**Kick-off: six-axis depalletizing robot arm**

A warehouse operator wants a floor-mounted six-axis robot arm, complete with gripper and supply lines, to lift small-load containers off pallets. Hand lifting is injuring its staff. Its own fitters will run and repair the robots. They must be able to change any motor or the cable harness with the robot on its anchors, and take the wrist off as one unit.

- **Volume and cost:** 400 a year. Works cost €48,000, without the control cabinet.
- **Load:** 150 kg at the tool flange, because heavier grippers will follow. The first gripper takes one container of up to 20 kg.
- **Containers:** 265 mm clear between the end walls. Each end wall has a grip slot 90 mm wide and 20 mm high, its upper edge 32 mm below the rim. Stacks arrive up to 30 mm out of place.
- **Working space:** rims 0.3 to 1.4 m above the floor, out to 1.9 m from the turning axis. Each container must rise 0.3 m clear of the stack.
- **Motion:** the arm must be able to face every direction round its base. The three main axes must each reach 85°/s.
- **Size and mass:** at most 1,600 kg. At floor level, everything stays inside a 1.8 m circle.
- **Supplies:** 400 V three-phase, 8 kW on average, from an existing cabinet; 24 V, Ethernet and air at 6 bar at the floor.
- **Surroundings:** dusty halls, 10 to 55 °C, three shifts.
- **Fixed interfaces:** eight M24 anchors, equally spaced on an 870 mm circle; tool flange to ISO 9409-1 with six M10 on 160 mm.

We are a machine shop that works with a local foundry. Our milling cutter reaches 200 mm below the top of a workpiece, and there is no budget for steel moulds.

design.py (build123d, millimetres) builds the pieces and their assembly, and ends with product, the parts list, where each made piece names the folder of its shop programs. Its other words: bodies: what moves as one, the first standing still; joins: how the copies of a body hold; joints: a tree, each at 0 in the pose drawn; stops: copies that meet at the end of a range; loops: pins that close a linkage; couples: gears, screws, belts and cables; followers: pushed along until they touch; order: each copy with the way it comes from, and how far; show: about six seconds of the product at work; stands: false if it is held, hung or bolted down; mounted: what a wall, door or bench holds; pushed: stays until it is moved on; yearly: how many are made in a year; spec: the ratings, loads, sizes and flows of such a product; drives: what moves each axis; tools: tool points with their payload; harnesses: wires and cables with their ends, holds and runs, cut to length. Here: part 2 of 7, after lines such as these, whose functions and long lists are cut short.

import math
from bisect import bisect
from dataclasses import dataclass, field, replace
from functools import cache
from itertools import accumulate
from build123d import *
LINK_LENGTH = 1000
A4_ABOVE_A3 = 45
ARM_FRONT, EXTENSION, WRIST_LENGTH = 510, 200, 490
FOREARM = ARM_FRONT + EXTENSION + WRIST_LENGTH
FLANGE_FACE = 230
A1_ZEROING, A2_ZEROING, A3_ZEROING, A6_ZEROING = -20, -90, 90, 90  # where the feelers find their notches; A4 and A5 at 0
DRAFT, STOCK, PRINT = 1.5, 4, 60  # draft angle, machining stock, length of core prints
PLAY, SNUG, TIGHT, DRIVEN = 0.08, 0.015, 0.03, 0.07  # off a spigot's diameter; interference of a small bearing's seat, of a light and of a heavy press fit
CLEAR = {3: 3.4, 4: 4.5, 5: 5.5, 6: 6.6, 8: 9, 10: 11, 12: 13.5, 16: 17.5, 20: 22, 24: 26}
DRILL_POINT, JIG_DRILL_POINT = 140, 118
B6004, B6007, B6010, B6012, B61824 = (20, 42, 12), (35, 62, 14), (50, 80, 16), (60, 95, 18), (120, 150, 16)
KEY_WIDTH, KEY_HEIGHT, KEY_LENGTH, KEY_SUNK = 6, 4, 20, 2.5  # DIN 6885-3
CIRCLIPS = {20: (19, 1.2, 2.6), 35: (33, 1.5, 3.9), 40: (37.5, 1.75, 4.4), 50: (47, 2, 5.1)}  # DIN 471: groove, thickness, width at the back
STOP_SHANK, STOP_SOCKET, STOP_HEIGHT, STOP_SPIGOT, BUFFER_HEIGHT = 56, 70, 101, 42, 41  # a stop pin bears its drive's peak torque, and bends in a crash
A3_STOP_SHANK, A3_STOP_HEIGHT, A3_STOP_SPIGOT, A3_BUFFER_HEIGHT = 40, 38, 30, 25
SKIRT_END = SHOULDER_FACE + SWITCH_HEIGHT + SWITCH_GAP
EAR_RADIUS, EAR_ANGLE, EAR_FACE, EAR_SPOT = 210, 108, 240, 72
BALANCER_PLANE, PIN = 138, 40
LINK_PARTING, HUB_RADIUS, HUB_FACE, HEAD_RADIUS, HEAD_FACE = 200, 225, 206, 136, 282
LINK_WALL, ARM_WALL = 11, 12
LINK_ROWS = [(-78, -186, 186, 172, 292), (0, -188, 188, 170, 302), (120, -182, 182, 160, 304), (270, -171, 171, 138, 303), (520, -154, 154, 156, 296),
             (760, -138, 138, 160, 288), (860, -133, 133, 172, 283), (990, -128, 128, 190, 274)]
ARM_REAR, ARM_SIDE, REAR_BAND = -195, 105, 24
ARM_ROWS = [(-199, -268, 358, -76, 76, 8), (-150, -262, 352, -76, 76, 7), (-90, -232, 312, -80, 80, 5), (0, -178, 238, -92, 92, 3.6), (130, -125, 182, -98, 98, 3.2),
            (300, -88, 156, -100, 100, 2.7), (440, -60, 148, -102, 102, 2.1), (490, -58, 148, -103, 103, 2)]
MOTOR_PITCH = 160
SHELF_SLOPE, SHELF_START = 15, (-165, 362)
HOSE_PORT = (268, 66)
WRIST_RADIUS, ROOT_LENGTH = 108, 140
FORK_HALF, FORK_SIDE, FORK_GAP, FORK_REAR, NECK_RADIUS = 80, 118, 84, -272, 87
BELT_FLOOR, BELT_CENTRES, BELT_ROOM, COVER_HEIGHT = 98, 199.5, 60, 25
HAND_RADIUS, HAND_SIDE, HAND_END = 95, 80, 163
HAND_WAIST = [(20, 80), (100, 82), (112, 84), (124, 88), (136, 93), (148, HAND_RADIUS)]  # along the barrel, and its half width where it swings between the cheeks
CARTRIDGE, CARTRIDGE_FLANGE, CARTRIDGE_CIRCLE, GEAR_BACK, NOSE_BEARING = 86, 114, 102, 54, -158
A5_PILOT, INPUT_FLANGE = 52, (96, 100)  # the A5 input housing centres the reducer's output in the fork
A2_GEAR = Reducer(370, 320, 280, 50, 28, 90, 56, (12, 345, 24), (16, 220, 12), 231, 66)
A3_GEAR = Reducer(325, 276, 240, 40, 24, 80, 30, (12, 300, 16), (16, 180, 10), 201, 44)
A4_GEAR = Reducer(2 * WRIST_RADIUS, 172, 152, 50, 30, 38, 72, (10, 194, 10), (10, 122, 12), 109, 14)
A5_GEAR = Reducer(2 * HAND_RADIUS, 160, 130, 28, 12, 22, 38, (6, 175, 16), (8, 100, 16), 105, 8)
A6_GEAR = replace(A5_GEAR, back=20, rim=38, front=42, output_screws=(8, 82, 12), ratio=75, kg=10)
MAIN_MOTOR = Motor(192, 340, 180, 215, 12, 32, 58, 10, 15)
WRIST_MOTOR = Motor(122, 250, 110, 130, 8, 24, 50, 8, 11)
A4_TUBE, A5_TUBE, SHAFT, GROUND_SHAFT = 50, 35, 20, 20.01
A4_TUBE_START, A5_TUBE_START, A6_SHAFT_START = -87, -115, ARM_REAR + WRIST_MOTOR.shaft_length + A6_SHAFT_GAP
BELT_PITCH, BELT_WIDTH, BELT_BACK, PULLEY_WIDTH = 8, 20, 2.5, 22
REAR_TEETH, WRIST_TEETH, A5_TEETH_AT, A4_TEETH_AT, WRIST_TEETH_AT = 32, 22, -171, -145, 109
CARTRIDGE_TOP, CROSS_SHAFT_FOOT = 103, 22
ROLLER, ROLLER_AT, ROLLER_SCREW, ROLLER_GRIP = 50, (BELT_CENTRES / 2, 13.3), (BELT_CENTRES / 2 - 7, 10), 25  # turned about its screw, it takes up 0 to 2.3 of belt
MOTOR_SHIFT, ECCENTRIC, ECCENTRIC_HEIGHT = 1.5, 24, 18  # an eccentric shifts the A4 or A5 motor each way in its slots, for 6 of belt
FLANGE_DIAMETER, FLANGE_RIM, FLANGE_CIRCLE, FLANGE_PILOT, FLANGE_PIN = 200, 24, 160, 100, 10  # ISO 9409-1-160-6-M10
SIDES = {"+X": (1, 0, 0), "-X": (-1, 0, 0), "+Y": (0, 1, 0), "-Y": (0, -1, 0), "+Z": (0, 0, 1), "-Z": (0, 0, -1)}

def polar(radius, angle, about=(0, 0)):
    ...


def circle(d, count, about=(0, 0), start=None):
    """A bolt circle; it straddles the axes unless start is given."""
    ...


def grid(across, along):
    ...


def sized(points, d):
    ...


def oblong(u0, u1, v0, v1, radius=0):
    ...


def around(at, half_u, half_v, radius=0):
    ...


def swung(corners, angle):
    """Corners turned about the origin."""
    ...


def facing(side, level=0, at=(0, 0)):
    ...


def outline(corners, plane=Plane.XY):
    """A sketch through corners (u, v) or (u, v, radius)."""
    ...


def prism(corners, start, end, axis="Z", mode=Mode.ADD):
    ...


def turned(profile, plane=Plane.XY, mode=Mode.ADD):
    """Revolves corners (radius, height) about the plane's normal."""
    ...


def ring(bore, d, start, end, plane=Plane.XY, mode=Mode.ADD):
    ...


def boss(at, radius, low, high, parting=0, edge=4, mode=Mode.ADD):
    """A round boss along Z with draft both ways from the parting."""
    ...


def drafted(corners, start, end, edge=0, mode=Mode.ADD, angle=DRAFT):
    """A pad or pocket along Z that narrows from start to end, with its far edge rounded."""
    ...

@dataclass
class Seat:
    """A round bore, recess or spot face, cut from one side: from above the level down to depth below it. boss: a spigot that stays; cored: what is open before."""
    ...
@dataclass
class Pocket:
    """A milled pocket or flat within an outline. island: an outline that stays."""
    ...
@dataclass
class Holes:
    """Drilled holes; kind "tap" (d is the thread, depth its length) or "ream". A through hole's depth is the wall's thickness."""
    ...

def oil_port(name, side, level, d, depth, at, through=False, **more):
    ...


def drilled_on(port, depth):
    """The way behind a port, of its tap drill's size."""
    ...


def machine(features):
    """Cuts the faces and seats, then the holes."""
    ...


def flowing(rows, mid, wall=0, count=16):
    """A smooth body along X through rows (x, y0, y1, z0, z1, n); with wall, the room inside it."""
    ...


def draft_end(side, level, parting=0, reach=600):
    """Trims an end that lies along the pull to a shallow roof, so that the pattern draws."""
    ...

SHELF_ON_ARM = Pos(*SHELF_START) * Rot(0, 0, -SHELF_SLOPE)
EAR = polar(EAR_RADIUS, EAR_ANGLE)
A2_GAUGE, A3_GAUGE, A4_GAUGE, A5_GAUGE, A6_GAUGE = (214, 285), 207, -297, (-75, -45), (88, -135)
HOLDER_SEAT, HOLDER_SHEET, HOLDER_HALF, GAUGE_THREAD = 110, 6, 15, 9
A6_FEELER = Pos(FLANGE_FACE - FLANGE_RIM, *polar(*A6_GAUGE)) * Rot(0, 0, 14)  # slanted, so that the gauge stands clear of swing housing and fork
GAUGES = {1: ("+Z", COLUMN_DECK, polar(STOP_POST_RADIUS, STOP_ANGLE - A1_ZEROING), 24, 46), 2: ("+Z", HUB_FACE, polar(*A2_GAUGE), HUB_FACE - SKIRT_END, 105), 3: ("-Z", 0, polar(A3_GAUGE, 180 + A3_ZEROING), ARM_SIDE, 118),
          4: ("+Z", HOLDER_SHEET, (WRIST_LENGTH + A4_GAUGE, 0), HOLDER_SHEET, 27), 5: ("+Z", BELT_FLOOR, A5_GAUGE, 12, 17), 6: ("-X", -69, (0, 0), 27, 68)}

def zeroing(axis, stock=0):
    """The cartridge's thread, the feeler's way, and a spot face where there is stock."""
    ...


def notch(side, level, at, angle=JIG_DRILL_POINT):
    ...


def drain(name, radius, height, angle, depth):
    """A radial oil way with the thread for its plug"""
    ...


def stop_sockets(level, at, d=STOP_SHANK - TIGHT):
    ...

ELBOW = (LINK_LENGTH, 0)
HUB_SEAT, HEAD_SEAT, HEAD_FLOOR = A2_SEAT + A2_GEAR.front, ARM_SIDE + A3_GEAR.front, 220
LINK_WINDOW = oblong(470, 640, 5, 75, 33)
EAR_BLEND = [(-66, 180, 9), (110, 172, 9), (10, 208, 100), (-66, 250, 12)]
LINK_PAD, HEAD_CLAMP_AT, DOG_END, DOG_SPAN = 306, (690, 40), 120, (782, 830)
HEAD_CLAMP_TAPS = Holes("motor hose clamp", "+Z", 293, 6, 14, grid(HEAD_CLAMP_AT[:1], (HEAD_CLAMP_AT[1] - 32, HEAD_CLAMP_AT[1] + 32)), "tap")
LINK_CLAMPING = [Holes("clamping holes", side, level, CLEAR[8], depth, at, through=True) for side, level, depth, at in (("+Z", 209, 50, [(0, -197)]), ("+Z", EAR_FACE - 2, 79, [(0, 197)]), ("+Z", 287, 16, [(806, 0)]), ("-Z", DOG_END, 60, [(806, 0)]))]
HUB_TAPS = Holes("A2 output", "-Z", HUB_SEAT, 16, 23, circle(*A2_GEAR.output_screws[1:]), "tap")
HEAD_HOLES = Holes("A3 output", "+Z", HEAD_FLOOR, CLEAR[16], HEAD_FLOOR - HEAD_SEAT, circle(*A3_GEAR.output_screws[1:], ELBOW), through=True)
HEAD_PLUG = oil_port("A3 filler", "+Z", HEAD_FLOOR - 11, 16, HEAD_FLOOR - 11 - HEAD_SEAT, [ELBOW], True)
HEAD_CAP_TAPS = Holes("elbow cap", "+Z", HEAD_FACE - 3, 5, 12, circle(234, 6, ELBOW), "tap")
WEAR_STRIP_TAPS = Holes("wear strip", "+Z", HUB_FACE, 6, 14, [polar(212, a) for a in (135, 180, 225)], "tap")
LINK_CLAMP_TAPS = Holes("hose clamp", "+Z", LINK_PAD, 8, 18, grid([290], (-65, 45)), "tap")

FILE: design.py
WEAR_PAD_TAPS = Holes("wear pad", "+Z", LINK_PAD - 6, 6, 12, grid((485, 545), [-50]), "tap")
LINK_CUTS = [
    Seat("hub face", "-Z", HUB_SEAT - 3, 330, above=STOCK + 1),
    Seat("A2 pilot", "-Z", HUB_SEAT - 3, A2_GEAR.output, 3, lead=1),
    Seat("A3 case room", "-Z", HEAD_SEAT - 3, A3_GEAR.case + 12, at=[ELBOW], above=16),
    Seat("A3 pilot", "-Z", HEAD_SEAT - 3, A3_GEAR.output, 3, [ELBOW], lead=1), HUB_TAPS,
    Seat("ear face", "+Z", EAR_FACE, EAR_SPOT, at=[EAR], above=45),
    Seat("ear bore", "+Z", EAR_FACE, PIN - DRIVEN, 84, [EAR], lead=1),
    Seat("cap recess", "+Z", HEAD_FACE - 3, 250, at=[ELBOW], above=8, cored=200),
    Seat("screw face", "+Z", HEAD_FLOOR, 210, at=[ELBOW], above=12, cored=140),
    Seat("filler face", "+Z", HEAD_PLUG.level, 30, at=[ELBOW], above=STOCK), HEAD_PLUG,
    Pocket("clamp pad", "+Z", LINK_PAD, oblong(235, 345, -100, 80, 11), above=STOCK + 1),
    Pocket("wear pad face", "+Z", LINK_PAD - 6, oblong(450, 580, -90, -10, 11), above=STOCK + 1),
    Pocket("gate face", "-Z", LINK_PARTING + 18, oblong(LINK_LENGTH + HEAD_RADIUS - 2, LINK_LENGTH + HEAD_RADIUS + 24, -40, 40, 11), above=42),
    Pocket("hub front", "+Z", HUB_FACE, [(-84, -240, 11), (-84, 140, 11), (-114, 165, 11), (-114, 240, 11), (-245, 120, 11), (-245, -120, 11)], above=3),
    Pocket("head clamp face", "+Z", HEAD_CLAMP_TAPS.level, oblong(660, 720, -20, 100, 11), above=STOCK + 1), HEAD_CLAMP_TAPS, *zeroing(2, STOCK), notch("-Z", DOG_END, (LINK_LENGTH - A3_GAUGE, 0)),
    HEAD_HOLES, HEAD_CAP_TAPS, WEAR_STRIP_TAPS, LINK_CLAMP_TAPS, WEAR_PAD_TAPS]


def link_skin():
    with BuildPart() as skin:
        turned([(206, 165), (208, SKIRT_END, 3), (HUB_RADIUS - 4, SKIRT_END, 3), (HUB_RADIUS - 2, 165)])  # skirt over the reducer, open where the balancer's rod swings
        drafted([(0, 0), polar(400, 66), polar(400, 120), polar(400, 172)], SKIRT_END - 2, 170, mode=Mode.SUBTRACT, angle=3)
        with BuildPart():
            add(flowing([(*row, 4.5) for row in LINK_ROWS], LINK_PARTING))
            draft_end("-X", LINK_ROWS[0][0] + 1, LINK_PARTING)
        boss((0, 0), HUB_RADIUS, HUB_SEAT, HUB_FACE + 2.5, LINK_PARTING, 3)
        boss((0, 0), 158, HUB_SEAT - 3 - STOCK, 180, LINK_PARTING, 2)
        boss(EAR, 46, HUB_SEAT - 2, EAR_FACE + STOCK, LINK_PARTING, 8)
        for end in (EAR_FACE - 3, HUB_SEAT + 8):
            drafted(EAR_BLEND, LINK_PARTING, end, 7)
        boss(ELBOW, HEAD_RADIUS, HEAD_SEAT - 3 - STOCK, HEAD_FACE, LINK_PARTING, 6)
        drafted(oblong(245, 335, -90, 70, 15), 294, LINK_PAD + STOCK, angle=10)
        drafted(oblong(460, 570, -80, -20, 12), 288, LINK_PAD - 6 + STOCK, angle=10)
        drafted(oblong(668, 712, -11, 91, 12), 283, HEAD_CLAMP_TAPS.level + 3, angle=10)
        drafted(oblong(*DOG_SPAN, -21, 21, 8), 169, DOG_END, 3)  # A3 stop dog
        boss(polar(A2_GAUGE[0] - 3, A2_GAUGE[1]), 13.5, SKIRT_END + 2, 170, LINK_PARTING, 2)
        turned([(0, HEAD_FLOOR - 8), (66, HEAD_FLOOR - 8, 6), (74, HEAD_FLOOR + STOCK), (106, HEAD_FLOOR + STOCK, 4), (109, 300), (0, 300)], facing("+Z", 0, ELBOW), Mode.SUBTRACT)
    return skin.part


def link_core():
    with BuildPart() as core:
        add(flowing([(LINK_ROWS[0][0] - 8, *LINK_ROWS[0][1:], 4.5), *[(*row, 4.5) for row in LINK_ROWS[1:-1]]], LINK_PARTING, LINK_WALL))
        turned([(0, 100), (260, 100), (175, HUB_FACE + 4, 30), (0, HUB_FACE + 4)], mode=Mode.SUBTRACT)
        boss(EAR, EAR_SPOT / 2 + LINK_WALL + 2, HUB_SEAT, 320, 320, 0, Mode.SUBTRACT)  # the wall goes on behind the ear's spot face
        prism(oblong(270, 310, -85, 65, 15), 280, 320, mode=Mode.SUBTRACT)
        prism(oblong(470, 560, -65, -35, 14), 278, 320, mode=Mode.SUBTRACT)
        prism(oblong(674, 706, -8, 88, 12), 272, 320, mode=Mode.SUBTRACT)
        for x in (DOG_SPAN[0], DOG_SPAN[1] - LINK_WALL):  # two ribs back the stop dog
            prism(oblong(x, x + LINK_WALL, -150, 150), DOG_END, LINK_PARTING + 12, mode=Mode.SUBTRACT)
        ring(0, A3_GEAR.case + 12 + 2 * LINK_WALL, 150, HEAD_SEAT + 8, facing("+Z", 0, ELBOW), Mode.SUBTRACT)
        drafted(LINK_WINDOW, 250, 340)
    return core.part


def make_link_arm():
    with BuildPart() as link:
        add(link_skin())
        add(link_core(), mode=Mode.SUBTRACT)
        machine(LINK_CUTS + LINK_CLAMPING)
    return link.part


# ================================================================ Arm housing
A4_AT = (A4_ABOVE_A3, 0)
WRIST_MOTORS_AT = [(A4_ABOVE_A3 + k * MOTOR_PITCH, 0) for k in (1, -1, 0)]  # A4, A5, A6
BULKHEAD, HOOD_BRACKET_AT = -60, 272
A3_STOP_RADIUS, A3_STOP_ANGLES = 192, (-11, 47)
A3_BUFFERS = [polar(A3_STOP_RADIUS, a) for a in A3_STOP_ANGLES]
SHAFT_TUNNEL, TUNNEL_SPAN = 66, (HOSE_PORT[0] - 55, HOSE_PORT[0] + 55)  # where the cables cross the arm, the wrist's shafts run in a cast tunnel on two webs
SHELF_PADS = (0, 480)
PAD_FEET = ([(-20, -56, 6), (20, -56, 6)], [(-33, -84, 34), (-72, -102, 6), (-60, -118, 6), (66, -100, 6), (76, -84, 6), (32, -74, 30)])  # the front pad blends into the arm's back
A3_CASE_TAPS = Holes("A3 case", "+Z", ARM_SIDE, 12, 24, circle(*A3_GEAR.case_screws[1:]), "tap")
A3_MOTOR_TAPS = Holes("A3 motor", "-Z", -ARM_SIDE, 12, 24, circle(MAIN_MOTOR.circle, 4), "tap")
A3_STOP_SEATS, A3_STOP_BOSS = stop_sockets(ARM_SIDE, A3_BUFFERS, A3_STOP_SHANK - DRIVEN), 34
WRIST_MOTOR_TAPS = Holes("wrist motors", "-X", ARM_REAR, 8, 16, [p for at in WRIST_MOTORS_AT for p in circle(WRIST_MOTOR.circle, 4, at)], "tap")
ECCENTRIC_TAPS = Holes("belt eccentrics", "-X", ARM_REAR, 8, 16, [(A4_ABOVE_A3 + way * (MOTOR_PITCH - (WRIST_MOTOR.square + ECCENTRIC) / 2), 0) for way in (1, -1)], "tap")
ARM_FRONT_TAPS = Holes("extension", "+X", ARM_FRONT, 12, 29, circle(122, 12, A4_AT), "tap")
SHELF_TAPS = Holes("equipment pads", "+Y", 0, 8, 16, grid(SHELF_PADS, (-25, 25)), "tap", frame=SHELF_ON_ARM)
PORT_TAPS = [Holes("hose flange", side, level, 6, 12, circle(84, 4, HOSE_PORT), "tap") for side, level in (("+Z", ARM_SIDE), ("-Z", -ARM_SIDE))]
HOOD_TAPS = Holes("cover brackets", "-X", ARM_REAR, 8, 16, grid((A4_ABOVE_A3 - HOOD_BRACKET_AT, A4_ABOVE_A3 + HOOD_BRACKET_AT), (-30, 30)), "tap")
ARM_CLAMP_AT, SEALING_CAP = (-92, 172), (0, 40, 7)
BELT_PORTS = Seat("belt ports", "-Z", -77, SEALING_CAP[1], 9, grid([-151], (A4_ABOVE_A3 + MOTOR_PITCH / 2, A4_ABOVE_A3 - MOTOR_PITCH / 2)), above=1)  # to guide the belts on and try their tension
A3_DRAIN = drain("A3 drain", 169, 62, -60, 48)
ARM_CLAMP_TAPS = Holes("cable clamp", "-Z", -84, 6, 14, grid([ARM_CLAMP_AT[0]], (ARM_CLAMP_AT[1] - 32, ARM_CLAMP_AT[1] + 32)), "tap")


def on_shelf(corners):
    return [(*tuple((SHELF_ON_ARM * Pos(u, v)).position)[:2], radius) for u, v, radius in corners]


ARM_CLAMPING = [Holes("clamping holes", side, level * sum(SIDES[side]), CLEAR[8], level + 2, [at[:2] for at in on_shelf(sized(spots, 0))], angle=JIG_DRILL_POINT)
                for side in ("+Z", "-Z") for level, spots in ((44, grid((SHELF_PADS[1] - 16, SHELF_PADS[1] + 16), [-38])), (78, [(0, -27)]))]
ARM_CUTS = [
    Seat("A3 face", "+Z", ARM_SIDE, 456, above=STOCK + 1, cored=250),
    Pocket("port face", "+Z", ARM_SIDE, oblong(205, 330, 5, 130, 11), above=STOCK + 1),
    Seat("A3 seat", "+Z", ARM_SIDE, A3_GEAR.case, A3_GEAR.back + 2, cored=240, lead=1),
    Seat("A3 shaft seal seat", "+Z", 60, 42, 7, above=2),
    Seat("A3 shaft way", "+Z", 53, 34, 12),
    Seat("hose port", "+Z", ARM_SIDE, 56, 42, [HOSE_PORT], lead=1), A3_CASE_TAPS, A3_STOP_SEATS, PORT_TAPS[0],
    Seat("A3 motor face", "-Z", -ARM_SIDE, 270, above=STOCK + 1),
    Pocket("far port face", "-Z", -ARM_SIDE, oblong(205, 330, 5, 130, 11), above=STOCK + 1),
    Seat("A3 motor pilot", "-Z", -ARM_SIDE, MAIN_MOTOR.spigot, 5, lead=1),
    Seat("A3 sleeve way", "-Z", 5 - ARM_SIDE, 70, 34),
    Seat("far hose port", "-Z", -ARM_SIDE, 56, 42, [HOSE_PORT], lead=1), A3_MOTOR_TAPS, PORT_TAPS[1],
    Pocket("cable clamp face", "-Z", ARM_CLAMP_TAPS.level, around(ARM_CLAMP_AT, 27, 52, 11), above=STOCK), ARM_CLAMP_TAPS,
    BELT_PORTS, Seat("belt port ways", "-Z", BELT_PORTS.level + BELT_PORTS.depth, 36, 8, BELT_PORTS.at), *zeroing(3, STOCK + 1), *A3_DRAIN,
    Pocket("rear face", "-X", ARM_REAR, oblong(-285, 375, -90, 90, 11), above=STOCK + 3),
    Seat("belt motor openings", "-X", ARM_REAR, WRIST_MOTOR.spigot + 2 * MOTOR_SHIFT, 24, WRIST_MOTORS_AT[:2], cored=96, lead=1),
    Seat("A6 motor pilot", "-X", ARM_REAR, WRIST_MOTOR.spigot, 24, [A4_AT], cored=96, lead=1),
    Seat("shaft bearing seat", "-X", BULKHEAD, B6010[1] + SNUG, B6010[2] + 2, [A4_AT], cored=68), WRIST_MOTOR_TAPS, ECCENTRIC_TAPS, HOOD_TAPS,  # H7: the ring floats, as the arm grows more than the tube
    Seat("front face", "+X", ARM_FRONT, 236, at=[A4_AT], above=8, cored=76),
    Seat("extension pilot", "+X", ARM_FRONT, 92, 8, [A4_AT], cored=76, lead=1), ARM_FRONT_TAPS,
    *[Pocket("equipment pad", side, 0, on_shelf(oblong(x - 45, x + 45, 0, 24, 11)), 1, 48) for x in SHELF_PADS for side in ("+Z", "-Z")], SHELF_TAPS]


def arm_skin():
    with BuildPart() as skin:
        add(flowing([(x, *ARM_ROWS[0][1:]) for x in (ARM_REAR - 5, ARM_REAR + REAR_BAND + 2)], 0, -4, 2))  # the band round the motors' face
        draft_end("+X", ARM_REAR + REAR_BAND)
        add(flowing(ARM_ROWS, 0))
        turned([(0, 440), (96, 440), (112, 476, 12), (112, 520), (0, 520)], facing("+X", 0, A4_AT))
        draft_end("-X", ARM_REAR - 3.9)
        draft_end("+X", ARM_FRONT + 5.5)
        boss((0, 0), 170, 0, ARM_SIDE + STOCK)
        boss((0, 0), 130, -ARM_SIDE - STOCK, 0)
        turned([(0, 0), (170, 0), (168, -20, 15), (110, -80), (0, -80)])
        for at in A3_BUFFERS:
            boss(at, A3_STOP_BOSS + 2, 0, ARM_SIDE + STOCK - 1)
        for way in (1, -1):
            drafted(oblong(HOSE_PORT[0] - 47, HOSE_PORT[0] + 47, HOSE_PORT[1] - 47, HOSE_PORT[1] + 47, 14), 0, way * (ARM_SIDE + STOCK - 1))
            for x, foot in zip(SHELF_PADS, PAD_FEET):
                drafted(on_shelf([(x + u, v, r) for u, v, r in (*foot, (20, 5, 6), (-20, 5, 6))]), 0, way * 44, 3)
        drafted([(140, 25, 6), (216, 25, 6), (216, 124, 10), (140, 100, 6)], 0, ARM_SIDE - 2)  # pad for the type plate
        drafted(around(ARM_CLAMP_AT, 22, 48, 12), 0, ARM_CLAMP_TAPS.level - 3)
        for end in (ARM_SIDE + STOCK - 1, -STOCK):  # lug for the gauge cartridge
            drafted(swung(oblong(140, A3_GAUGE + 16, -17, 17, 15), 180 + A3_ZEROING), 0, end)
        turned([(0, 60), (131, 60, 6), (134, 115), (0, 115)], mode=Mode.SUBTRACT)
    return skin.part


def arm_core():
    with BuildPart() as core:
        add(flowing([(ARM_REAR + 22, *ARM_ROWS[0][1:]), *ARM_ROWS[1:-1], (ARM_FRONT - 38, *ARM_ROWS[-1][1:])], 0, ARM_WALL + 2))
        turned([(0, 48), (150, 48, 12), (176, 110), (0, 110)], mode=Mode.SUBTRACT)
        turned([(0, -70), (122, -70, 8), (140, -110), (0, -110)], mode=Mode.SUBTRACT)
        for at in A3_BUFFERS:
            boss(at, A3_STOP_BOSS + 2, ARM_SIDE - STOP_SOCKET - 8, 110, 110, 10, Mode.SUBTRACT)
        prism([polar(r, a) for a, way in zip(A3_STOP_ANGLES, (1, -1)) for r in (A3_STOP_RADIUS - 10 * way, A3_STOP_RADIUS + 10 * way)], 40, 110, mode=Mode.SUBTRACT)  # a rib ties the stop pins' sockets
        ring(SHAFT_TUNNEL, SHAFT_TUNNEL + 14, *TUNNEL_SPAN, facing("+X", 0, A4_AT), Mode.SUBTRACT)
        for way in (1, -1):
            prism(oblong(*TUNNEL_SPAN, A4_ABOVE_A3 - 18, A4_ABOVE_A3 - 9), way * SHAFT_TUNNEL / 2, way * 110, mode=Mode.SUBTRACT)
        prism(oblong(ARM_REAR, SHELF_START[0] + 12, SHELF_START[1] - 34, SHELF_START[1], 8), -110, 110, mode=Mode.SUBTRACT)
        prism(oblong(BULKHEAD, BULKHEAD + 22, A4_ABOVE_A3 - 62, A4_ABOVE_A3 + 62, 8), -110, 110, mode=Mode.SUBTRACT)
        ring(0, 70, BULKHEAD - 5, BULKHEAD + 30, facing("+X", 0, A4_AT))
        prism(on_shelf(oblong(SHELF_PADS[1] - 12, SHELF_PADS[1] + 12, -135, -46, 8)), -30, 30)
        ring(0, 80, ARM_FRONT - 50, ARM_FRONT + PRINT, facing("+X", 0, A4_AT))
        for at in WRIST_MOTORS_AT:
            ring(0, 100, ARM_REAR - PRINT, ARM_REAR + 30, facing("+X", 0, at))
        draft_end("-X", ARM_REAR - PRINT + 1)
        draft_end("+X", ARM_FRONT + PRINT - 1)
    return core.part


def make_arm_housing():
    with BuildPart() as arm:
        add(arm_skin())
        add(arm_core(), mode=Mode.SUBTRACT)
        machine(ARM_CUTS + ARM_CLAMPING)
    return arm.part


# ================================================================ Arm extension and wrist root
EXTENSION_PROFILE = [(0, -14), (92, -14), (92, 12, 4), (86, 22, 12), (90, 45, 30), (WRIST_RADIUS + 2, 85, 40), (WRIST_RADIUS, EXTENSION + 8), (0, EXTENSION + 8)]
EXTENSION_ROOM = [(0, -PRINT), (34, -PRINT + 2), (34, 22), (77, 22, 3), (79, 50), (96, 92, 30), (96, 145, 15), (80, 165, 8), (80, EXTENSION + PRINT - 4), (0, EXTENSION + PRINT)]
WRIST_SCREW_PITCH = 12.5
WRIST_SCREWS_AT = [polar(A4_GEAR.case_screws[1] / 2, a + WRIST_SCREW_PITCH * k) for a in (0, 180) for k in range(-2, 3)]
EXTENSION_HOLES = Holes("arm screws", "-X", 0, CLEAR[12], 22, circle(122, 12), through=True)
EXTENSION_TAPS = Holes("wrist screws", "+X", EXTENSION, 10, 23, WRIST_SCREWS_AT, "tap")
EXTENSION_CUTS = [
    Seat("front face", "+X", EXTENSION, 230, above=8, cored=150),
    Seat("root pilot", "+X", EXTENSION, A4_GEAR.case, 8, cored=150, lead=1), EXTENSION_TAPS,
    Seat("spigot end", "-X", -6, 200, above=9, cored=60),
    Seat("rear face", "-X", -6, 200, 6, boss=92 - PLAY, lead=1), EXTENSION_HOLES]
ROOT_PROFILE = [(0, -14), (WRIST_RADIUS, -14), (WRIST_RADIUS, 92), (WRIST_RADIUS - 2, 96), (WRIST_RADIUS, 100), (WRIST_RADIUS, ROOT_LENGTH + 8), (0, ROOT_LENGTH + 8)]
ROOT_ROOM = [(0, -PRINT), (76, -PRINT + 4), (76, 10, 8), (82, 24, 8), (82, ROOT_LENGTH + PRINT - 4), (0, ROOT_LENGTH + PRINT)]
SEAL_PLATE, SEAL_PLATE_HEIGHT = 169, 12
SEAL_PLATE_AT = ROOT_LENGTH - A4_GEAR.back - 2 - SEAL_PLATE_HEIGHT
HOLDER_TAPS = Holes("gauge holder", "-Z", -HOLDER_SEAT, 6, 16, grid((110, 128), [0]), "tap")
ROOT_SPARE_TAP, NECK_SPARE_TAP = (Holes("accessory thread", side, radius - 2, 10, 14, [at], "tap", frame=Rot(turn, 0, 0))
                                  for side, radius, at, turn in (("+Z", WRIST_RADIUS, (26, 0), -36), ("+Y", NECK_RADIUS, (-292, 0), 0)))
ROOT_BUFFER, ROOT_BUFFER_TAP = (40, 30), Holes("hose buffer", "-Y", 2 - WRIST_RADIUS, 6, 12, [(44, 0)], "tap", frame=Rot(-WRIST_SCREW_PITCH / 2, 0, 0))


def spot_faced(hole, d=22, above=3):
    return [Seat(f"{hole.name} face", hole.side, hole.level, d, at=hole.at, above=above, frame=hole.frame), hole]


ROOT_CUTS = [
    Seat("front face", "+X", ROOT_LENGTH, 230, above=8, cored=150),
    Seat("A4 seat", "+X", ROOT_LENGTH, A4_GEAR.case, A4_GEAR.back + 2, cored=160, lead=1),
    Seat("seal plate seat", "+X", SEAL_PLATE_AT + SEAL_PLATE_HEIGHT, SEAL_PLATE - DRIVEN, SEAL_PLATE_HEIGHT, cored=160),
    Holes("wrist screws, front half", "+X", ROOT_LENGTH, CLEAR[10], ROOT_LENGTH / 2 + 2, WRIST_SCREWS_AT),
    Seat("spigot end", "-X", -6, 230, above=8, cored=140),
    Seat("rear face", "-X", -6, 230, 6, boss=A4_GEAR.case - PLAY, lead=1),
    Holes("wrist screws, rear half", "-X", 0, CLEAR[10], ROOT_LENGTH / 2 + 2, WRIST_SCREWS_AT), *spot_faced(ROOT_SPARE_TAP), *spot_faced(ROOT_BUFFER_TAP, ROOT_BUFFER[0] + 4),
    Pocket("gauge holder seat", "-Z", -HOLDER_SEAT - 3, oblong(84, ROOT_LENGTH + 14, -HOLDER_HALF - 0.05, HOLDER_HALF + 0.05, 11), 3, 1), HOLDER_TAPS]


def barrel_skin(profile, length):
    with BuildPart() as skin:
        turned(profile, facing("+X"))
        draft_end("-X", -11.5)
        draft_end("+X", length + 5.5)
    return skin.part


def barrel_core(room):
    with BuildPart() as core:
        turned(room, facing("+X"))
    return core.part


def make_arm_extension():
    with BuildPart() as extension:
        add(barrel_skin(EXTENSION_PROFILE, EXTENSION))
        add(barrel_core(EXTENSION_ROOM), mode=Mode.SUBTRACT)
        machine(EXTENSION_CUTS)
    return extension.part


def root_skin():
    with BuildPart() as skin:
        add(barrel_skin(ROOT_PROFILE, ROOT_LENGTH))
        drafted(oblong(101, ROOT_LENGTH - 2, -23, 23, 4), -100, -HOLDER_SEAT - 3, angle=3)
    return skin.part


def make_wrist_root():
    with BuildPart() as root:
        add(root_skin())
        add(barrel_core(ROOT_ROOM), mode=Mode.SUBTRACT)
        machine(ROOT_CUTS)
    return root.part


# ================================================================ Wrist fork and its covers
A4_SEAT = ROOT_LENGTH - WRIST_LENGTH
FORK_SEAT = A4_SEAT + A4_GEAR.front
CROSS = (-BELT_CENTRES, 0)
CROTCH = [(-195, -100), (-120, 0, 60), (-195, 100), (140, 100, 20), (140, -100, 20)]
COVER_SCREWS_AT = [*grid((-215, -110, 0), (-68, 68)), (68, 0)]


def cheek(inset):
    half = FORK_HALF - inset
    return [(FORK_REAR + inset, -half, 50 - inset), (half, -half, half - 0.5), (half, half, half - 0.5), (FORK_REAR + inset, half, 50 - inset)]


FORK_TAPS = Holes("A4 output", "-X", FORK_SEAT, 10, 25, circle(*A4_GEAR.output_screws[1:]), "tap")
A5_OUTPUT_HOLES = Holes("A5 output", "-Z", -INPUT_FLANGE[0], CLEAR[8], INPUT_FLANGE[0] - FORK_GAP + 3, circle(*A5_GEAR.output_screws[1:]), through=True)
CARTRIDGES_IN_FORK = [("-Z", CROSS), ("+Z", CROSS), ("+Z", (0, 0))]
CARTRIDGE_TAPS = [Holes("cartridge", side, BELT_FLOOR * sum(SIDES[side]), 5, 9, circle(CARTRIDGE_CIRCLE, 4, at), "tap", at != CROSS) for side, at in CARTRIDGES_IN_FORK]
COVER_TAPS = [Holes("cover", side, FORK_SIDE * sum(SIDES[side]), 5, 12, COVER_SCREWS_AT, "tap") for side in ("+Z", "-Z")]

ROLLER_TAPS = [Holes("tension roller", side, way * BELT_FLOOR, 8, 13, [(ROLLER_SCREW[0] - BELT_CENTRES, way * ROLLER_SCREW[1])], "tap", True) for side, way in (("-Z", -1), ("+Z", 1))]
A5_BUFFER_TAPS = [Holes("A5 buffer", side, way * (FORK_HALF - 2), 6, 12, [(-193, 0)], "tap") for side, way in (("+Y", 1), ("-Y", -1))]
FORK_PLUG = oil_port("wrist filler", "+Y", FORK_HALF - 2, 16, 21, [(-228, 0)], True)
BELT_POCKET = oblong(-BELT_CENTRES - BELT_ROOM, BELT_ROOM, -BELT_ROOM, BELT_ROOM, BELT_ROOM - 1)
FORK_CUTS = [
    *[cut for side, way in (("+Z", 1), ("-Z", -1)) for cut in (
        Pocket("cover face", side, way * FORK_SIDE, oblong(FORK_REAR - 10, 90, -90, 90, 11), above=STOCK),
        Pocket("belt room", side, way * FORK_SIDE, BELT_POCKET, FORK_SIDE - BELT_FLOOR))],
    *[Seat("cartridge seat", side, BELT_FLOOR * sum(SIDES[side]), CARTRIDGE, 70 if at == CROSS else 15, [at], lead=1) for side, at in CARTRIDGES_IN_FORK],
    *[Pocket("A5 output face", side, 0, oblong(-85, 100, -FORK_GAP, 24 - FORK_GAP, 11), 1, FORK_HALF + 1) for side in ("+Y", "-Y")],
    *[Seat("buffer face", taps.side, taps.level, 22, at=taps.at, above=3) for taps in A5_BUFFER_TAPS], Seat("filler face", "+Y", FORK_PLUG.level, 24, at=FORK_PLUG.at, above=STOCK),
    *ROLLER_TAPS, *A5_BUFFER_TAPS, FORK_PLUG,
    Seat("neck end", "-X", FORK_SEAT - 3, 190, above=8, cored=84),
    Seat("A4 pilot", "-X", FORK_SEAT - 3, A4_GEAR.output, 3, cored=84, lead=1),
    Seat("nose bearing seat", "-X", NOSE_BEARING, B6004[1] - SNUG, B6004[2] + 0.5), Seat("bearing relief", "-X", NOSE_BEARING + B6004[2] + 0.5, 34, 1.5),
    Seat("input housing recess", "-Z", -BELT_FLOOR, CARTRIDGE_FLANGE + 1, BELT_FLOOR - INPUT_FLANGE[0]), Seat("input housing seat", "-Z", -INPUT_FLANGE[0], A5_PILOT, 16, lead=1),
    FORK_TAPS, A5_OUTPUT_HOLES, *CARTRIDGE_TAPS, *COVER_TAPS, *spot_faced(NECK_SPARE_TAP), *zeroing(5), notch("-Z", -NECK_RADIUS, (A4_GAUGE, 0), DRILL_POINT)]


def fork_skin():
    with BuildPart() as skin:
        for way in (1, -1):
            drafted(cheek(0), 0, way * (FORK_SIDE + 3))
        turned([(0, FORK_SEAT - 12), (NECK_RADIUS, FORK_SEAT - 12), (NECK_RADIUS, -258, 30), (70, -205), (0, -205)], facing("+X"))
        draft_end("-X", FORK_SEAT - 8.5)
        for way in (1, -1):
            drafted(oblong(-BELT_CENTRES - 56, 56, -56, 56, 55), way * (FORK_SIDE + 4), way * (BELT_FLOOR + 3), 4, Mode.SUBTRACT, 3)
    return skin.part


def fork_core():
    with BuildPart() as core:
        for way in (1, -1):
            drafted(CROTCH, 0, way * (FORK_GAP + 2))
        turned([(0, 3 - FORK_GAP), (62, 3 - FORK_GAP), (68, -3 - FORK_GAP), (0, -3 - FORK_GAP)], mode=Mode.SUBTRACT)
        turned([(0, FORK_SEAT - 110), (46, FORK_SEAT - 108), (46, -275, 8), (58, -255, 10), (58, -185, 20), (36, NOSE_BEARING, 14), (0, NOSE_BEARING)], facing("+X"))  # bevel gear room
    return core.part


def make_wrist_fork():
    with BuildPart() as fork:
        add(fork_skin())
        add(fork_core(), mode=Mode.SUBTRACT)
        machine(FORK_CUTS)
    return fork.part


COVER_SEAT = 7
COVER_CUTS = [
    Pocket("joint face", "-Z", 0, oblong(FORK_REAR - 10, 90, -90, 90, 11), above=6),
    Holes("screws", "-Z", 0, CLEAR[5], COVER_SEAT, COVER_SCREWS_AT, through=True),
    Seat("screw recesses", "+Z", COVER_SEAT, 11, at=COVER_SCREWS_AT, above=COVER_HEIGHT - COVER_SEAT)]


def cover_skin():
    with BuildPart() as skin:
        drafted(cheek(3), -2.5, COVER_HEIGHT, 14, angle=3)
    return skin.part


def cover_core():
    with BuildPart() as core:
        drafted(cheek(9), -2.5, COVER_HEIGHT - 5, 9, angle=3)
        for at in COVER_SCREWS_AT:
            ring(0, 16, -3, COVER_HEIGHT, facing("+Z", 0, at), Mode.SUBTRACT)
        drafted(cheek(9), -2.5, -20, angle=3)
    return core.part


def make_wrist_cover():
    """Keeps dust off a belt, which runs dry."""
    with BuildPart() as cover:
        add(cover_skin())
        add(cover_core(), mode=Mode.SUBTRACT)
        machine(COVER_CUTS)
    return cover.part


# ================================================================ Swing housing
A5_SEAT, A6_SEAT = A5_GEAR.front - FORK_GAP, HAND_END
SUPPORT_FOOT, SUPPORT_SEAL, GAUGE_LUG = 62, (B6012[0] + 0.1, 80, 7), 134
A5_CASE_TAPS = Holes("A5 case", "-Z", A5_SEAT, 6, 15, circle(*A5_GEAR.case_screws[1:]), "tap")
A6_CASE_TAPS = Holes("A6 case", "+X", A6_SEAT, 6, 14, circle(*A6_GEAR.case_screws[1:]), "tap")
HAND_CARTRIDGE_TAPS = Holes("cartridge", "+X", BELT_FLOOR, 5, 9, circle(CARTRIDGE_CIRCLE, 4), "tap")
A6_GAUGE_HOLES = [replace(hole, frame=A6_FEELER) for hole in zeroing(6)]
HAND_PLUGS = [oil_port(name, "+Y", level, 16, 14, [at]) for name, level, at in (("filler", HAND_RADIUS - 3, (58, 0)), ("drain", 76, (121, -40)))]  # bevel gears, A5 and A6 share one oil room
TORQUE_ARM_SEAT, TORQUE_ARM_HALF, SCREW_COVER = 103, 15, 194
TORQUE_ARM_TAPS = Holes("torque arm", "-Z", -TORQUE_ARM_SEAT, 6, 12, grid((131, 149), [0]), "tap")
HAND_CUTS = [
    *[Seat("side", side, HAND_SIDE * sum(SIDES[side]), 2 * HAND_RADIUS + 4, above=STOCK + 1, cored=60) for side in ("+Z", "-Z")],
    Pocket("torque arm face", "-Z", -TORQUE_ARM_SEAT, oblong(110, HAND_END + 14, -30, 30, 11), above=STOCK), TORQUE_ARM_TAPS,
    Seat("support bearing seat", "+Z", HAND_SIDE, B6012[1] - TIGHT, HAND_SIDE - SUPPORT_FOOT, cored=60, lead=1),
    Seat("support seal seat", "+Z", SUPPORT_FOOT, SUPPORT_SEAL[1], SUPPORT_SEAL[2] + 0.5, cored=60), notch("+Z", HAND_SIDE, A5_GAUGE, DRILL_POINT),
    Seat("A5 flange room", "-Z", -HAND_SIDE, SCREW_COVER + 1, HAND_SIDE + A5_SEAT, above=STOCK + 1, cored=120),
    Seat("A5 seat", "-Z", A5_SEAT, A5_GEAR.case, A5_GEAR.back + 1, cored=140, lead=1), A5_CASE_TAPS,
    Pocket("gauge room", "-Z", -HAND_SIDE, [(*tuple((A6_FEELER * Pos(u, v)).position)[:2], r) for u, v, r in oblong(-150, GAUGES[6][1], -26, 15, 6.5)], 31),
    Seat("end", "+X", HAND_END, 230, above=8, cored=120),
    Seat("A6 seat", "+X", A6_SEAT, A6_GEAR.case, A6_GEAR.back + 1, cored=120, lead=1),
    Seat("cartridge face", "+X", BELT_FLOOR, CARTRIDGE_FLANGE + 2, above=STOCK + 3, cored=64),
    Seat("cartridge seat", "+X", BELT_FLOOR, CARTRIDGE, 15, cored=64, lead=1), A6_CASE_TAPS, HAND_CARTRIDGE_TAPS,
    *(cut for hole, above, wall in zip(HAND_PLUGS, (4, 17), (54, 32)) for cut in (*spot_faced(hole, 26, above), drilled_on(hole, wall)))]


def hand_barrel():
    """Round at the A6 reducer, and a little oval toward the A5 axis."""
    stations = [*HAND_WAIST[:1], *((x, HAND_WAIST[0][1] + x / 50) for x in (40, 55, 70, 85)), *HAND_WAIST[1:], *((x, HAND_RADIUS) for x in (HAND_END - 3, HAND_END + 8))]
    return Solid.make_loft([Wire([Edge.make_ellipse(HAND_RADIUS - 2 * (x < 40), half, facing("+X", x))]) for x, half in stations])


def hand_skin():
    with BuildPart() as skin:
        prism([(-40, -10), (-91.5, -10), (-90, -73, 10), (-40, -73)], GAUGE_LUG - 8, HAND_END + 8, "X")  # lug for the gauge cartridge
        draft_end("-X", GAUGE_LUG - 3)
        add(hand_barrel())
        drafted(oblong(119, HAND_END - 1, -20, 20, 6), -70, -TORQUE_ARM_SEAT - 3, angle=3)
        draft_end("+X", HAND_END + 5.5)
        boss((0, 0), HAND_RADIUS + 2, -HAND_SIDE - STOCK, HAND_SIDE + STOCK)
    return skin.part


def hand_core():
    with BuildPart() as core:
        turned([(0, -120), (60, -120), (65, -80), (75, -72), (76, 49, 14), (33, 49, 3), (33, 66), (42, 66), (42, 86), (38, 120), (0, 120)])
        turned([(0, 0), (36, 0), (36, BELT_FLOOR + 3), (58, BELT_FLOOR + 3, 3), (66, 114, 8), (66, 146), (76, 146, 3), (76, HAND_END - 6), (66, HAND_END + 1), (66, HAND_END + PRINT), (0, HAND_END + PRINT)], facing("+X"))
        draft_end("+X", HAND_END + PRINT - 2)
    return core.part


def make_swing_housing():
    with BuildPart() as hand:
        add(hand_skin())
        add(hand_core(), mode=Mode.SUBTRACT)
        machine(HAND_CUTS + A6_GAUGE_HOLES)
    return hand.part


# ================================================================ Motor cover
HOOD_HALF, HOOD_SIDE, HOOD_REAR, HOOD_WALL, HOOD_FRONT = 316, 92, -560, 4, ARM_REAR - 6
HOOD_CURVE, HOOD_BAND, HOOD_RAMP, HOOD_STEP = 640, 242, 10, 6  # a raised band stiffens its upper and its lower edge
HOOD_SCREWS_AT = grid([ARM_REAR - 30], (-HOOD_BRACKET_AT, HOOD_BRACKET_AT))
HOOD_CUTS = [
    *[Pocket("motor window", side, HOOD_SIDE * sum(SIDES[side]), oblong(rear, HOOD_FRONT + 24, -240, 240, 14), HOOD_STEP + HOOD_WALL + 2, 1) for side, rear in (("+Z", -402), ("-Z", -455))],
    *[Holes("screws", side, HOOD_SIDE * sum(SIDES[side]), 8, HOOD_WALL + 1, HOOD_SCREWS_AT, through=True) for side in ("+Z", "-Z")],
    *[Pocket("mouth", side, HOOD_SIDE * sum(SIDES[side]), oblong(HOOD_FRONT, HOOD_FRONT + 54, -HOOD_HALF - 12, HOOD_HALF + 12, 11), HOOD_SIDE + 1, 1) for side in ("+Z", "-Z")]]


def hood_body(inset=0):
    half, front, centre = HOOD_HALF - inset, HOOD_FRONT + 50 - inset, (HOOD_REAR + HOOD_CURVE, 0)
    with BuildPart() as hood:
        with BuildSketch() as side:
            with Locations(centre):
                Circle(HOOD_CURVE - inset)
            with Locations((front, 0)):
                Rectangle(600, 2 * half, align=(Align.MAX, Align.CENTER), mode=Mode.INTERSECT)
            fillet(side.vertices().filter_by(lambda v: abs(v.Y) > 1), 40 - inset)
        extrude(amount=HOOD_SIDE - inset, both=True)
        fillet(hood.edges().filter_by(Plane.XY), 24 - inset)
        ramp = [(HOOD_BAND + 0.28 * inset + k * HOOD_RAMP, (k - 1) * HOOD_STEP - inset) for k in (0, 2)]
        for way in (1, -1):
            prism([(end * y, way * (HOOD_SIDE + up)) for end in (1, -1) for y, up in ramp[::end]], HOOD_REAR - 1, front + 1, "X", Mode.SUBTRACT)
        with BuildSketch():
            upper, lower = ([polar(HOOD_CURVE + up, 180 + end * math.degrees(math.asin(y / HOOD_CURVE)), centre) for y, up in ramp] for end in (-1, 1))
            add(outline([centre, *upper, (HOOD_REAR - 90, 0), *lower[::-1]]))
            with Locations(centre):
                Circle(HOOD_CURVE + ramp[0][1] + 0.1, mode=Mode.SUBTRACT)
        extrude(amount=HOOD_SIDE, both=True, mode=Mode.SUBTRACT)
    return hood.part


def make_motor_cover():
    with BuildPart() as cover:
        add(hood_body())
        add(hood_body(HOOD_WALL), mode=Mode.SUBTRACT)
        machine(HOOD_CUTS)
    return cover.part


# ================================================================ Turned pieces
@dataclass
class Turning:
    """A turned shape about Z. outside and inside: (diameter, from, to) steps from the bottom up; grooves and threads likewise; ends are chamfered."""
    outside: list
    inside: list = ()
    grooves: list = ()
    threads: list = ()
    chamfer: float = 0.5
    lead: float = 0  # on the lower edge of the top step

    def contour(self, way):
        """Corners (radius, z) of the outside (way 1) or the bore (way -1), from the bottom up."""
        corners, c = [(d / 2, z) for d, *ends in (self.outside if way > 0 else self.inside) for z in ends], self.chamfer
        if not corners:
            return [(0, self.outside[0][1]), (0, self.outside[-1][2])]
        if self.lead and way > 0:
            r, z = corners[-2]
            corners[-2:-1] = [(r - self.lead, z), (r, z + self.lead)]
        (r0, z0), (r1, z1) = corners[0], corners[-1]
        return [(r0 - way * c, z0), (r0, z0 + c), *corners[1:-1], (r1, z1 - c), (r1 - way * c, z1)]

    def build(self):
        turned([*self.contour(1), *self.contour(-1)[::-1]])
        for d, start, end in self.grooves:
            ring(d, d + 40, start, end, mode=Mode.SUBTRACT)


@dataclass
class Gaps:
    """The tooth gaps of a pulley, open toward one side: profile H8M of ISO 13050, for HTD 8M belts."""
    name: str
    side: str
    level: float
    count: int
    depth: float = PULLEY_WIDTH
    frame: Location = field(default_factory=Location)

    def __post_init__(self):
        self.outside = pulley_diameter(self.count) / 2
        self.sunk, self.root, self.flare, self.tip = (0.62, 2.675, 11.3, 0.874) if self.count < 28 else (0.975, 2.629, 7, 1.024)

    def wall(self, inset=0):
        """The +Y wall of the gap on X: its bottom, both ends of the straight flank, and the end of the tip's round."""
        centre, crown = (self.outside - self.sunk, 0), self.outside + 0.02 - self.tip
        beside = Vector(polar(self.root + self.tip, 90 + self.flare, centre))
        ahead = beside.dot(Vector(polar(1, self.flare)))
        flank = math.sqrt(ahead ** 2 + crown ** 2 - beside.length ** 2) - ahead
        foot, end = polar(self.root - inset, 90 + self.flare, centre), (beside + Vector(polar(flank, self.flare))) * (1 + (self.tip + inset) / crown)
        return [polar(self.root - inset, 180, centre), foot, polar(flank, self.flare, foot), (end.X, end.Y)]

    def cutters(self):
        bottom, foot, head, end = self.wall()
        with BuildSketch() as gap:
            with BuildLine():
                RadiusArc(bottom, foot, self.root)
                Line(foot, head)
                RadiusArc(head, end, -self.tip)
                Polyline(end, (self.outside + 2, end[1]), (self.outside + 2, 0))
                mirror(about=Plane.XZ)
            make_face()
        with BuildSketch(facing(self.side, self.level)) as gaps:
            with PolarLocations(0, self.count):
                add(gap.sketch)
        return extrude(gaps.sketch, -self.depth, mode=Mode.PRIVATE).solids()


def pulley_diameter(teeth):
    return round(teeth * BELT_PITCH / math.pi - 1.37, 2)


def keyway(d, middle):
    """A keyway in a shaft along Z, on its +X side."""
    return Pocket("keyway", "+X", d / 2, oblong(-KEY_WIDTH / 2, KEY_WIDTH / 2, middle - KEY_LENGTH / 2, middle + KEY_LENGTH / 2, 2.9), KEY_SUNK)


def key_top(bore, width=KEY_WIDTH):
    """How far a hub's keyway reaches from the axis: DIN 6885."""
    return bore / 2 + (KEY_HEIGHT - KEY_SUNK + 0.2 if width == KEY_WIDTH else 3.3)


def hub_keyway(bore, start, end, width=KEY_WIDTH):
    prism(oblong(0, key_top(bore, width), -width / 2, width / 2), start, end, mode=Mode.SUBTRACT)


def turned_piece(turning, cuts=(), keyed=None):
    with BuildPart() as piece:
        turning.build()
        machine(cuts)
        if keyed:
            hub_keyway(keyed[0], turning.outside[0][1], turning.outside[-1][2], keyed[1])
    return piece.part


REAR_PULLEY, WRIST_PULLEY_TOP = pulley_diameter(REAR_TEETH), WRIST_TEETH_AT + PULLEY_WIDTH
MOTOR_PULLEY, A4_MOTOR_PULLEY = (Turning([(50, hub, -2), (86, -2, 0), (REAR_PULLEY, 0, PULLEY_WIDTH)], [(WRIST_MOTOR.shaft - TIGHT, hub, PULLEY_WIDTH)])
                                 for hub in (ARM_REAR + 4 - A5_TEETH_AT, ARM_REAR + 4 - A4_TEETH_AT))  # each hub takes most of its motor's shaft
A4_PULLEY = Turning([(REAR_PULLEY, 0, 22), (86, 22, 24), (66, 24, 83), (58, 83, 85)], [(55, 0, 56), (45, 56, 58), (A4_TUBE - DRIVEN, 58, 85)])  # the lip stops on the tube's end
A5_PULLEY = Turning([(REAR_PULLEY, 0, 22), (86, 22, 24), (51, 24, 80)], [(42, 0, 54), (30, 54, 56), (A5_TUBE - DRIVEN, 56, 80)])
WRIST_PULLEY = Turning([(26.5, CARTRIDGE_TOP, 107), (61, 107, WRIST_TEETH_AT), (pulley_diameter(WRIST_TEETH), WRIST_TEETH_AT, WRIST_PULLEY_TOP)], [(SHAFT - TIGHT, CARTRIDGE_TOP, WRIST_PULLEY_TOP)])
PULLEY_SET_TAP = Holes("set screw", "+X", MOTOR_PULLEY.outside[0][0] / 2, 6, 10, [(0, -14)], "tap", True)
A4_PULLEY_SET_TAP = replace(PULLEY_SET_TAP, at=[(0, -24)])
# To take the wrist off, a puller goes through the A6 motor's opening into these threads and bears on the tube's end; they lie under teeth
A4_PULLER_TAPS, A5_PULLER_TAPS = (Holes("puller threads", "-Z", 0, d, 12, circle(across, 4, start=45 + 180 / REAR_TEETH), "tap") for d, across in ((5, 65), (6, 58)))
MOTOR_PULLEY_CUTS, SHAFT_PULLEY_CUTS, WRIST_PULLEY_CUTS = [Gaps("teeth", "+Z", PULLEY_WIDTH, REAR_TEETH)], [Gaps("teeth", "-Z", 0, REAR_TEETH)], [Gaps("teeth", "+Z", WRIST_PULLEY_TOP, WRIST_TEETH)]


def make_motor_pulley():
    return turned_piece(MOTOR_PULLEY, [*MOTOR_PULLEY_CUTS, PULLEY_SET_TAP], (WRIST_MOTOR.shaft, WRIST_MOTOR.key))


def make_a4_motor_pulley():
    return turned_piece(A4_MOTOR_PULLEY, [*MOTOR_PULLEY_CUTS, A4_PULLEY_SET_TAP], (WRIST_MOTOR.shaft, WRIST_MOTOR.key))


def make_a4_pulley():
    return turned_piece(A4_PULLEY, [*SHAFT_PULLEY_CUTS, A4_PULLER_TAPS], (A4_TUBE, KEY_WIDTH))


def make_a5_pulley():
    return turned_piece(A5_PULLEY, [*SHAFT_PULLEY_CUTS, A5_PULLER_TAPS], (A5_TUBE, KEY_WIDTH))


def make_wrist_pulley():
    return turned_piece(WRIST_PULLEY, WRIST_PULLEY_CUTS, (SHAFT, KEY_WIDTH))


# The tube's mitre gear bears through shim and spacer on the 6007 in the A4 carrier; the shaft's bears through its circlip and a thrust bearing on the tube's end
APEX, TUBE_GEAR_BACK, THRUST_BEARING, MITRE_SHIM = FOREARM - BELT_CENTRES, 84, (SHAFT + 0.1, 35, 4), (A5_TUBE + 0.1, 45, 0.5)
A5_CIRCLIP, A6_CIRCLIP = FOREARM + FORK_SEAT - B6007[2], APEX - GEAR_BACK
A4_TUBE_END, A5_TUBE_END, A6_SHAFT_END = FOREARM + A4_SEAT + 15, A6_CIRCLIP - CIRCLIPS[SHAFT][1] - THRUST_BEARING[2], FOREARM + NOSE_BEARING + B6004[2]
A4_KEYS, A5_KEYS, A6_KEYS, CROSS_KEYS = (A4_TUBE_START + 14, A4_TUBE_END - 25), (A5_TUBE_START + 14, A5_TUBE_END - 14), (A6_SHAFT_START + 14, APEX - 41), (41, 118)
NEEDLE_WIDTH, TUBE_SEAL_WIDTH, LARGE_NEEDLE, SMALL_NEEDLE, LEAD_IN = 16, 4, 42, 26, (0.4, 3)
CUP_FIT, CUP_CLEAR = 0.02, 10  # drawn cups sit in N6 seats, clear of the shrunk hubs, and run on h5 raceways
LARGE_NEEDLE_AT = A4_TEETH_AT + A4_PULLEY.inside[-1][2] + CUP_CLEAR
SMALL_NEEDLES_AT = (A5_TEETH_AT + A5_PULLEY.inside[-1][2] + CUP_CLEAR, APEX - TUBE_GEAR_BACK - CUP_CLEAR - NEEDLE_WIDTH)
# The A4 tube's front bearing locates it, between two circlips and under the seal plate's retainer; its rear bearing lies between a circlip and the pulley, and floats in the arm
A4_SEAL_PLATE_AT, SEAL_PLATE_HUB = ARM_FRONT + EXTENSION + SEAL_PLATE_AT, 26
A4_BEARINGS_AT = (BULKHEAD, A4_SEAL_PLATE_AT - SEAL_PLATE_HUB)
A4_CIRCLIPS = (*(z + B6010[2] + CIRCLIPS[A4_TUBE][1] for z in A4_BEARINGS_AT), A4_BEARINGS_AT[1])
MITRE_SPACER = Turning([(43, 0, APEX - TUBE_GEAR_BACK - MITRE_SHIM[2] - FOREARM - FORK_SEAT)])
MITRE_SPACER.inside = [(MITRE_SHIM[0], *MITRE_SPACER.outside[0][1:])]


def circlip_groove(d, face):
    """The groove of a circlip whose upper side lies at face."""
    groove, thickness, _ = CIRCLIPS[d]
    return groove, face - thickness - 0.1, face


@dataclass
class DriveShaft:
    """A ground bar or tube along Z with a lead-in at each end. seats (inside) and grooves (outside): diameter, from, to. nose: its diameter beyond the last groove."""
    d: float
    bore: float
    start: float
    end: float
    keys: tuple
    seats: list = ()
    grooves: list = ()
    nose: float = 0

    def contour(self):
        rear, front, (drop, run) = self.d / 2, (self.nose or self.d) / 2, LEAD_IN
        step = zip((rear, front), self.grooves[-1][1:]) if self.nose else ()
        return [(rear - drop, self.start), (rear, self.start + run), *step, (front, self.end - run), (front - drop, self.end)]


A4_DRIVE_TUBE = DriveShaft(A4_TUBE, LARGE_NEEDLE - 1, A4_TUBE_START, A4_TUBE_END, A4_KEYS,
                           [(LARGE_NEEDLE - CUP_FIT, A4_TUBE_START, LARGE_NEEDLE_AT + NEEDLE_WIDTH), (LARGE_NEEDLE - CUP_FIT, A4_TUBE_END - TUBE_SEAL_WIDTH, A4_TUBE_END)],
                           [circlip_groove(A4_TUBE, face) for face in A4_CIRCLIPS])
A5_DRIVE_TUBE = DriveShaft(A5_TUBE, SMALL_NEEDLE - 1, A5_TUBE_START, A5_TUBE_END, A5_KEYS,
                           [(SMALL_NEEDLE - CUP_FIT, A5_TUBE_START, SMALL_NEEDLES_AT[0] + NEEDLE_WIDTH), (SMALL_NEEDLE - CUP_FIT, SMALL_NEEDLES_AT[1], A5_TUBE_END)], [circlip_groove(A5_TUBE, A5_CIRCLIP)])
A6_DRIVE_SHAFT = DriveShaft(SHAFT, 0, A6_SHAFT_START, A6_SHAFT_END, A6_KEYS, grooves=[circlip_groove(SHAFT, A6_CIRCLIP)], nose=GROUND_SHAFT)


def drive_shaft(sizes):
    with BuildPart() as shaft:
        turned([(sizes.bore / 2, sizes.start), *sizes.contour(), (sizes.bore / 2, sizes.end)])
        for seat in sizes.seats:
            ring(0, *seat, mode=Mode.SUBTRACT)
        for d, start, end in sizes.grooves:
            ring(d, sizes.d + 2, start, end, mode=Mode.SUBTRACT)
        machine([keyway(sizes.d, at) for at in sizes.keys])
    return shaft.part


def make_a4_drive_tube():
    return drive_shaft(A4_DRIVE_TUBE)


def make_a5_drive_tube():
    return drive_shaft(A5_DRIVE_TUBE)


def make_a6_drive_shaft():
    return drive_shaft(A6_DRIVE_SHAFT)


SCREW_COVER_LID = A5_GEAR.rim + 6.5
A5_SCREW_COVER = Turning([(SCREW_COVER, 1, SCREW_COVER_LID + 2)], [(A5_GEAR.flange - DRIVEN, 1, SCREW_COVER_LID), (A5_GEAR.case + 3, SCREW_COVER_LID, SCREW_COVER_LID + 2)])


def make_a5_screw_cover():
    return turned_piece(A5_SCREW_COVER)


def make_mitre_spacer():
    return turned_piece(MITRE_SPACER)


DISC_TAP = Holes("pulley disc", "+Z", WRIST_PULLEY_TOP, 5, 11, kind="tap")
CROSS_SHAFT, CROSS_SHAFT_CUTS = Turning([(GROUND_SHAFT, CROSS_SHAFT_FOOT, WRIST_PULLEY_TOP)]), [replace(keyway(SHAFT, at), above=0.5) for at in CROSS_KEYS]
CROSS_SEAL, CROSS_SEAL_FOOT, CARTRIDGE_RING_AT, HOUSING_RING_AT = (SHAFT + 0.1, 35, 7), 80, 91, 88
CARTRIDGE_BORE = [(B6004[1] - SNUG, GEAR_BACK, GEAR_BACK + 12), (37, GEAR_BACK + 12, CROSS_SEAL_FOOT - 4), (28, CROSS_SEAL_FOOT - 4, CROSS_SEAL_FOOT), (CROSS_SEAL[1], CROSS_SEAL_FOOT, CARTRIDGE_TOP - 12),
                  (B6004[1] - SNUG, CARTRIDGE_TOP - 12, CARTRIDGE_TOP)]


def ring_groove(seat, middle):
    """The groove for an O-ring of 2.5 cord in a spigot."""
    return seat - 4, middle - 1.7, middle + 1.7


# In the near cheek the nose is the hand's trunnion: a sliding fit (g6) in the 6012, which floats, as the A5 reducer locates the hand
BEARING_CARTRIDGE = Turning([(B6012[0] - PLAY / 4, GEAR_BACK, HAND_SIDE), (68, HAND_SIDE, 85), (CARTRIDGE - PLAY / 2, 85, BELT_FLOOR), (CARTRIDGE_FLANGE, BELT_FLOOR, CARTRIDGE_TOP)], CARTRIDGE_BORE,
                            [ring_groove(CARTRIDGE, CARTRIDGE_RING_AT)])
INPUT_HOUSING = Turning([(A5_PILOT - PLAY / 4, GEAR_BACK, INPUT_FLANGE[0]), (CARTRIDGE_FLANGE, *INPUT_FLANGE), (A5_PILOT, INPUT_FLANGE[1], CARTRIDGE_TOP)], CARTRIDGE_BORE, [ring_groove(A5_PILOT, HOUSING_RING_AT)])
INPUT_HOUSING_CUTS = [Holes("A5 output", "+Z", INPUT_FLANGE[1], CLEAR[8], INPUT_FLANGE[1] - INPUT_FLANGE[0], A5_OUTPUT_HOLES.at, through=True)]
BEARING_CARTRIDGE_CUTS = [Holes("flange screws", "+Z", CARTRIDGE_TOP, CLEAR[5], CARTRIDGE_TOP - BELT_FLOOR, circle(CARTRIDGE_CIRCLE, 4), through=True)]


def make_cross_shaft():
    return turned_piece(CROSS_SHAFT, [*CROSS_SHAFT_CUTS, DISC_TAP])


def make_bearing_cartridge():
    return turned_piece(BEARING_CARTRIDGE, BEARING_CARTRIDGE_CUTS)


def make_a5_input_housing():
    return turned_piece(INPUT_HOUSING, INPUT_HOUSING_CUTS)


FLANGE_BACK = A6_SEAT + A6_GEAR.front - FLANGE_FACE
TOOL_FLANGE = Turning([(144, FLANGE_BACK - 3, -FLANGE_RIM), (FLANGE_DIAMETER, -FLANGE_RIM, 0)], [(A6_GEAR.output, FLANGE_BACK - 3, FLANGE_BACK), (40, FLANGE_BACK, -8), (FLANGE_PILOT, -8, 0)], chamfer=1)
FLANGE_HOLES = Holes("A6 output", "+Z", -17, CLEAR[8], -17 - FLANGE_BACK, circle(*A6_GEAR.output_screws[1:]), through=True)
FLANGE_TAPS = Holes("ISO 9409-1 threads", "+Z", 0, 10, FLANGE_RIM, circle(FLANGE_CIRCLE, 6), "tap", True)
TOOL_FLANGE_CUTS = [Seat("screw recesses", "+Z", -8, 15, 9, FLANGE_HOLES.at), FLANGE_HOLES, Holes("ISO 9409-1 pin", "+Z", 0, FLANGE_PIN, 11, [(FLANGE_CIRCLE / 2, 0)], "ream")]
FLANGE_NOTCH = notch("-Z", -FLANGE_RIM, polar(A6_GAUGE[0], A6_GAUGE[1] - A6_ZEROING))


def make_tool_flange():
    return turned_piece(TOOL_FLANGE, [*TOOL_FLANGE_CUTS, FLANGE_TAPS, FLANGE_NOTCH])


def flank(module, teeth, backlash, steps):
    """(radius, half angle) up the side of an involute tooth, root to tip."""
    pitch = module * teeth / 2
    base, root, tip = pitch * math.cos(math.radians(20)), pitch - 1.25 * module, pitch + module
    involute = lambda r: math.tan(a := math.acos(min(base / r, 1))) - a
    low = max(base, root)
    radii = [root] * (root < base) + [low + (tip - low) * k / steps for k in range(steps + 1)]
    return [(r, (math.pi * module / 2 - backlash) / (2 * pitch) + involute(pitch) - involute(r)) for r in radii]


def spur_outline(module, teeth, backlash, steps):
    side = flank(module, teeth, backlash, steps)
    return [polar(r, 360 * k / teeth + way * math.degrees(half)) for k in range(teeth) for way in (-1, 1) for r, half in side[::-way]]


A1_BACKLASH = 0.15
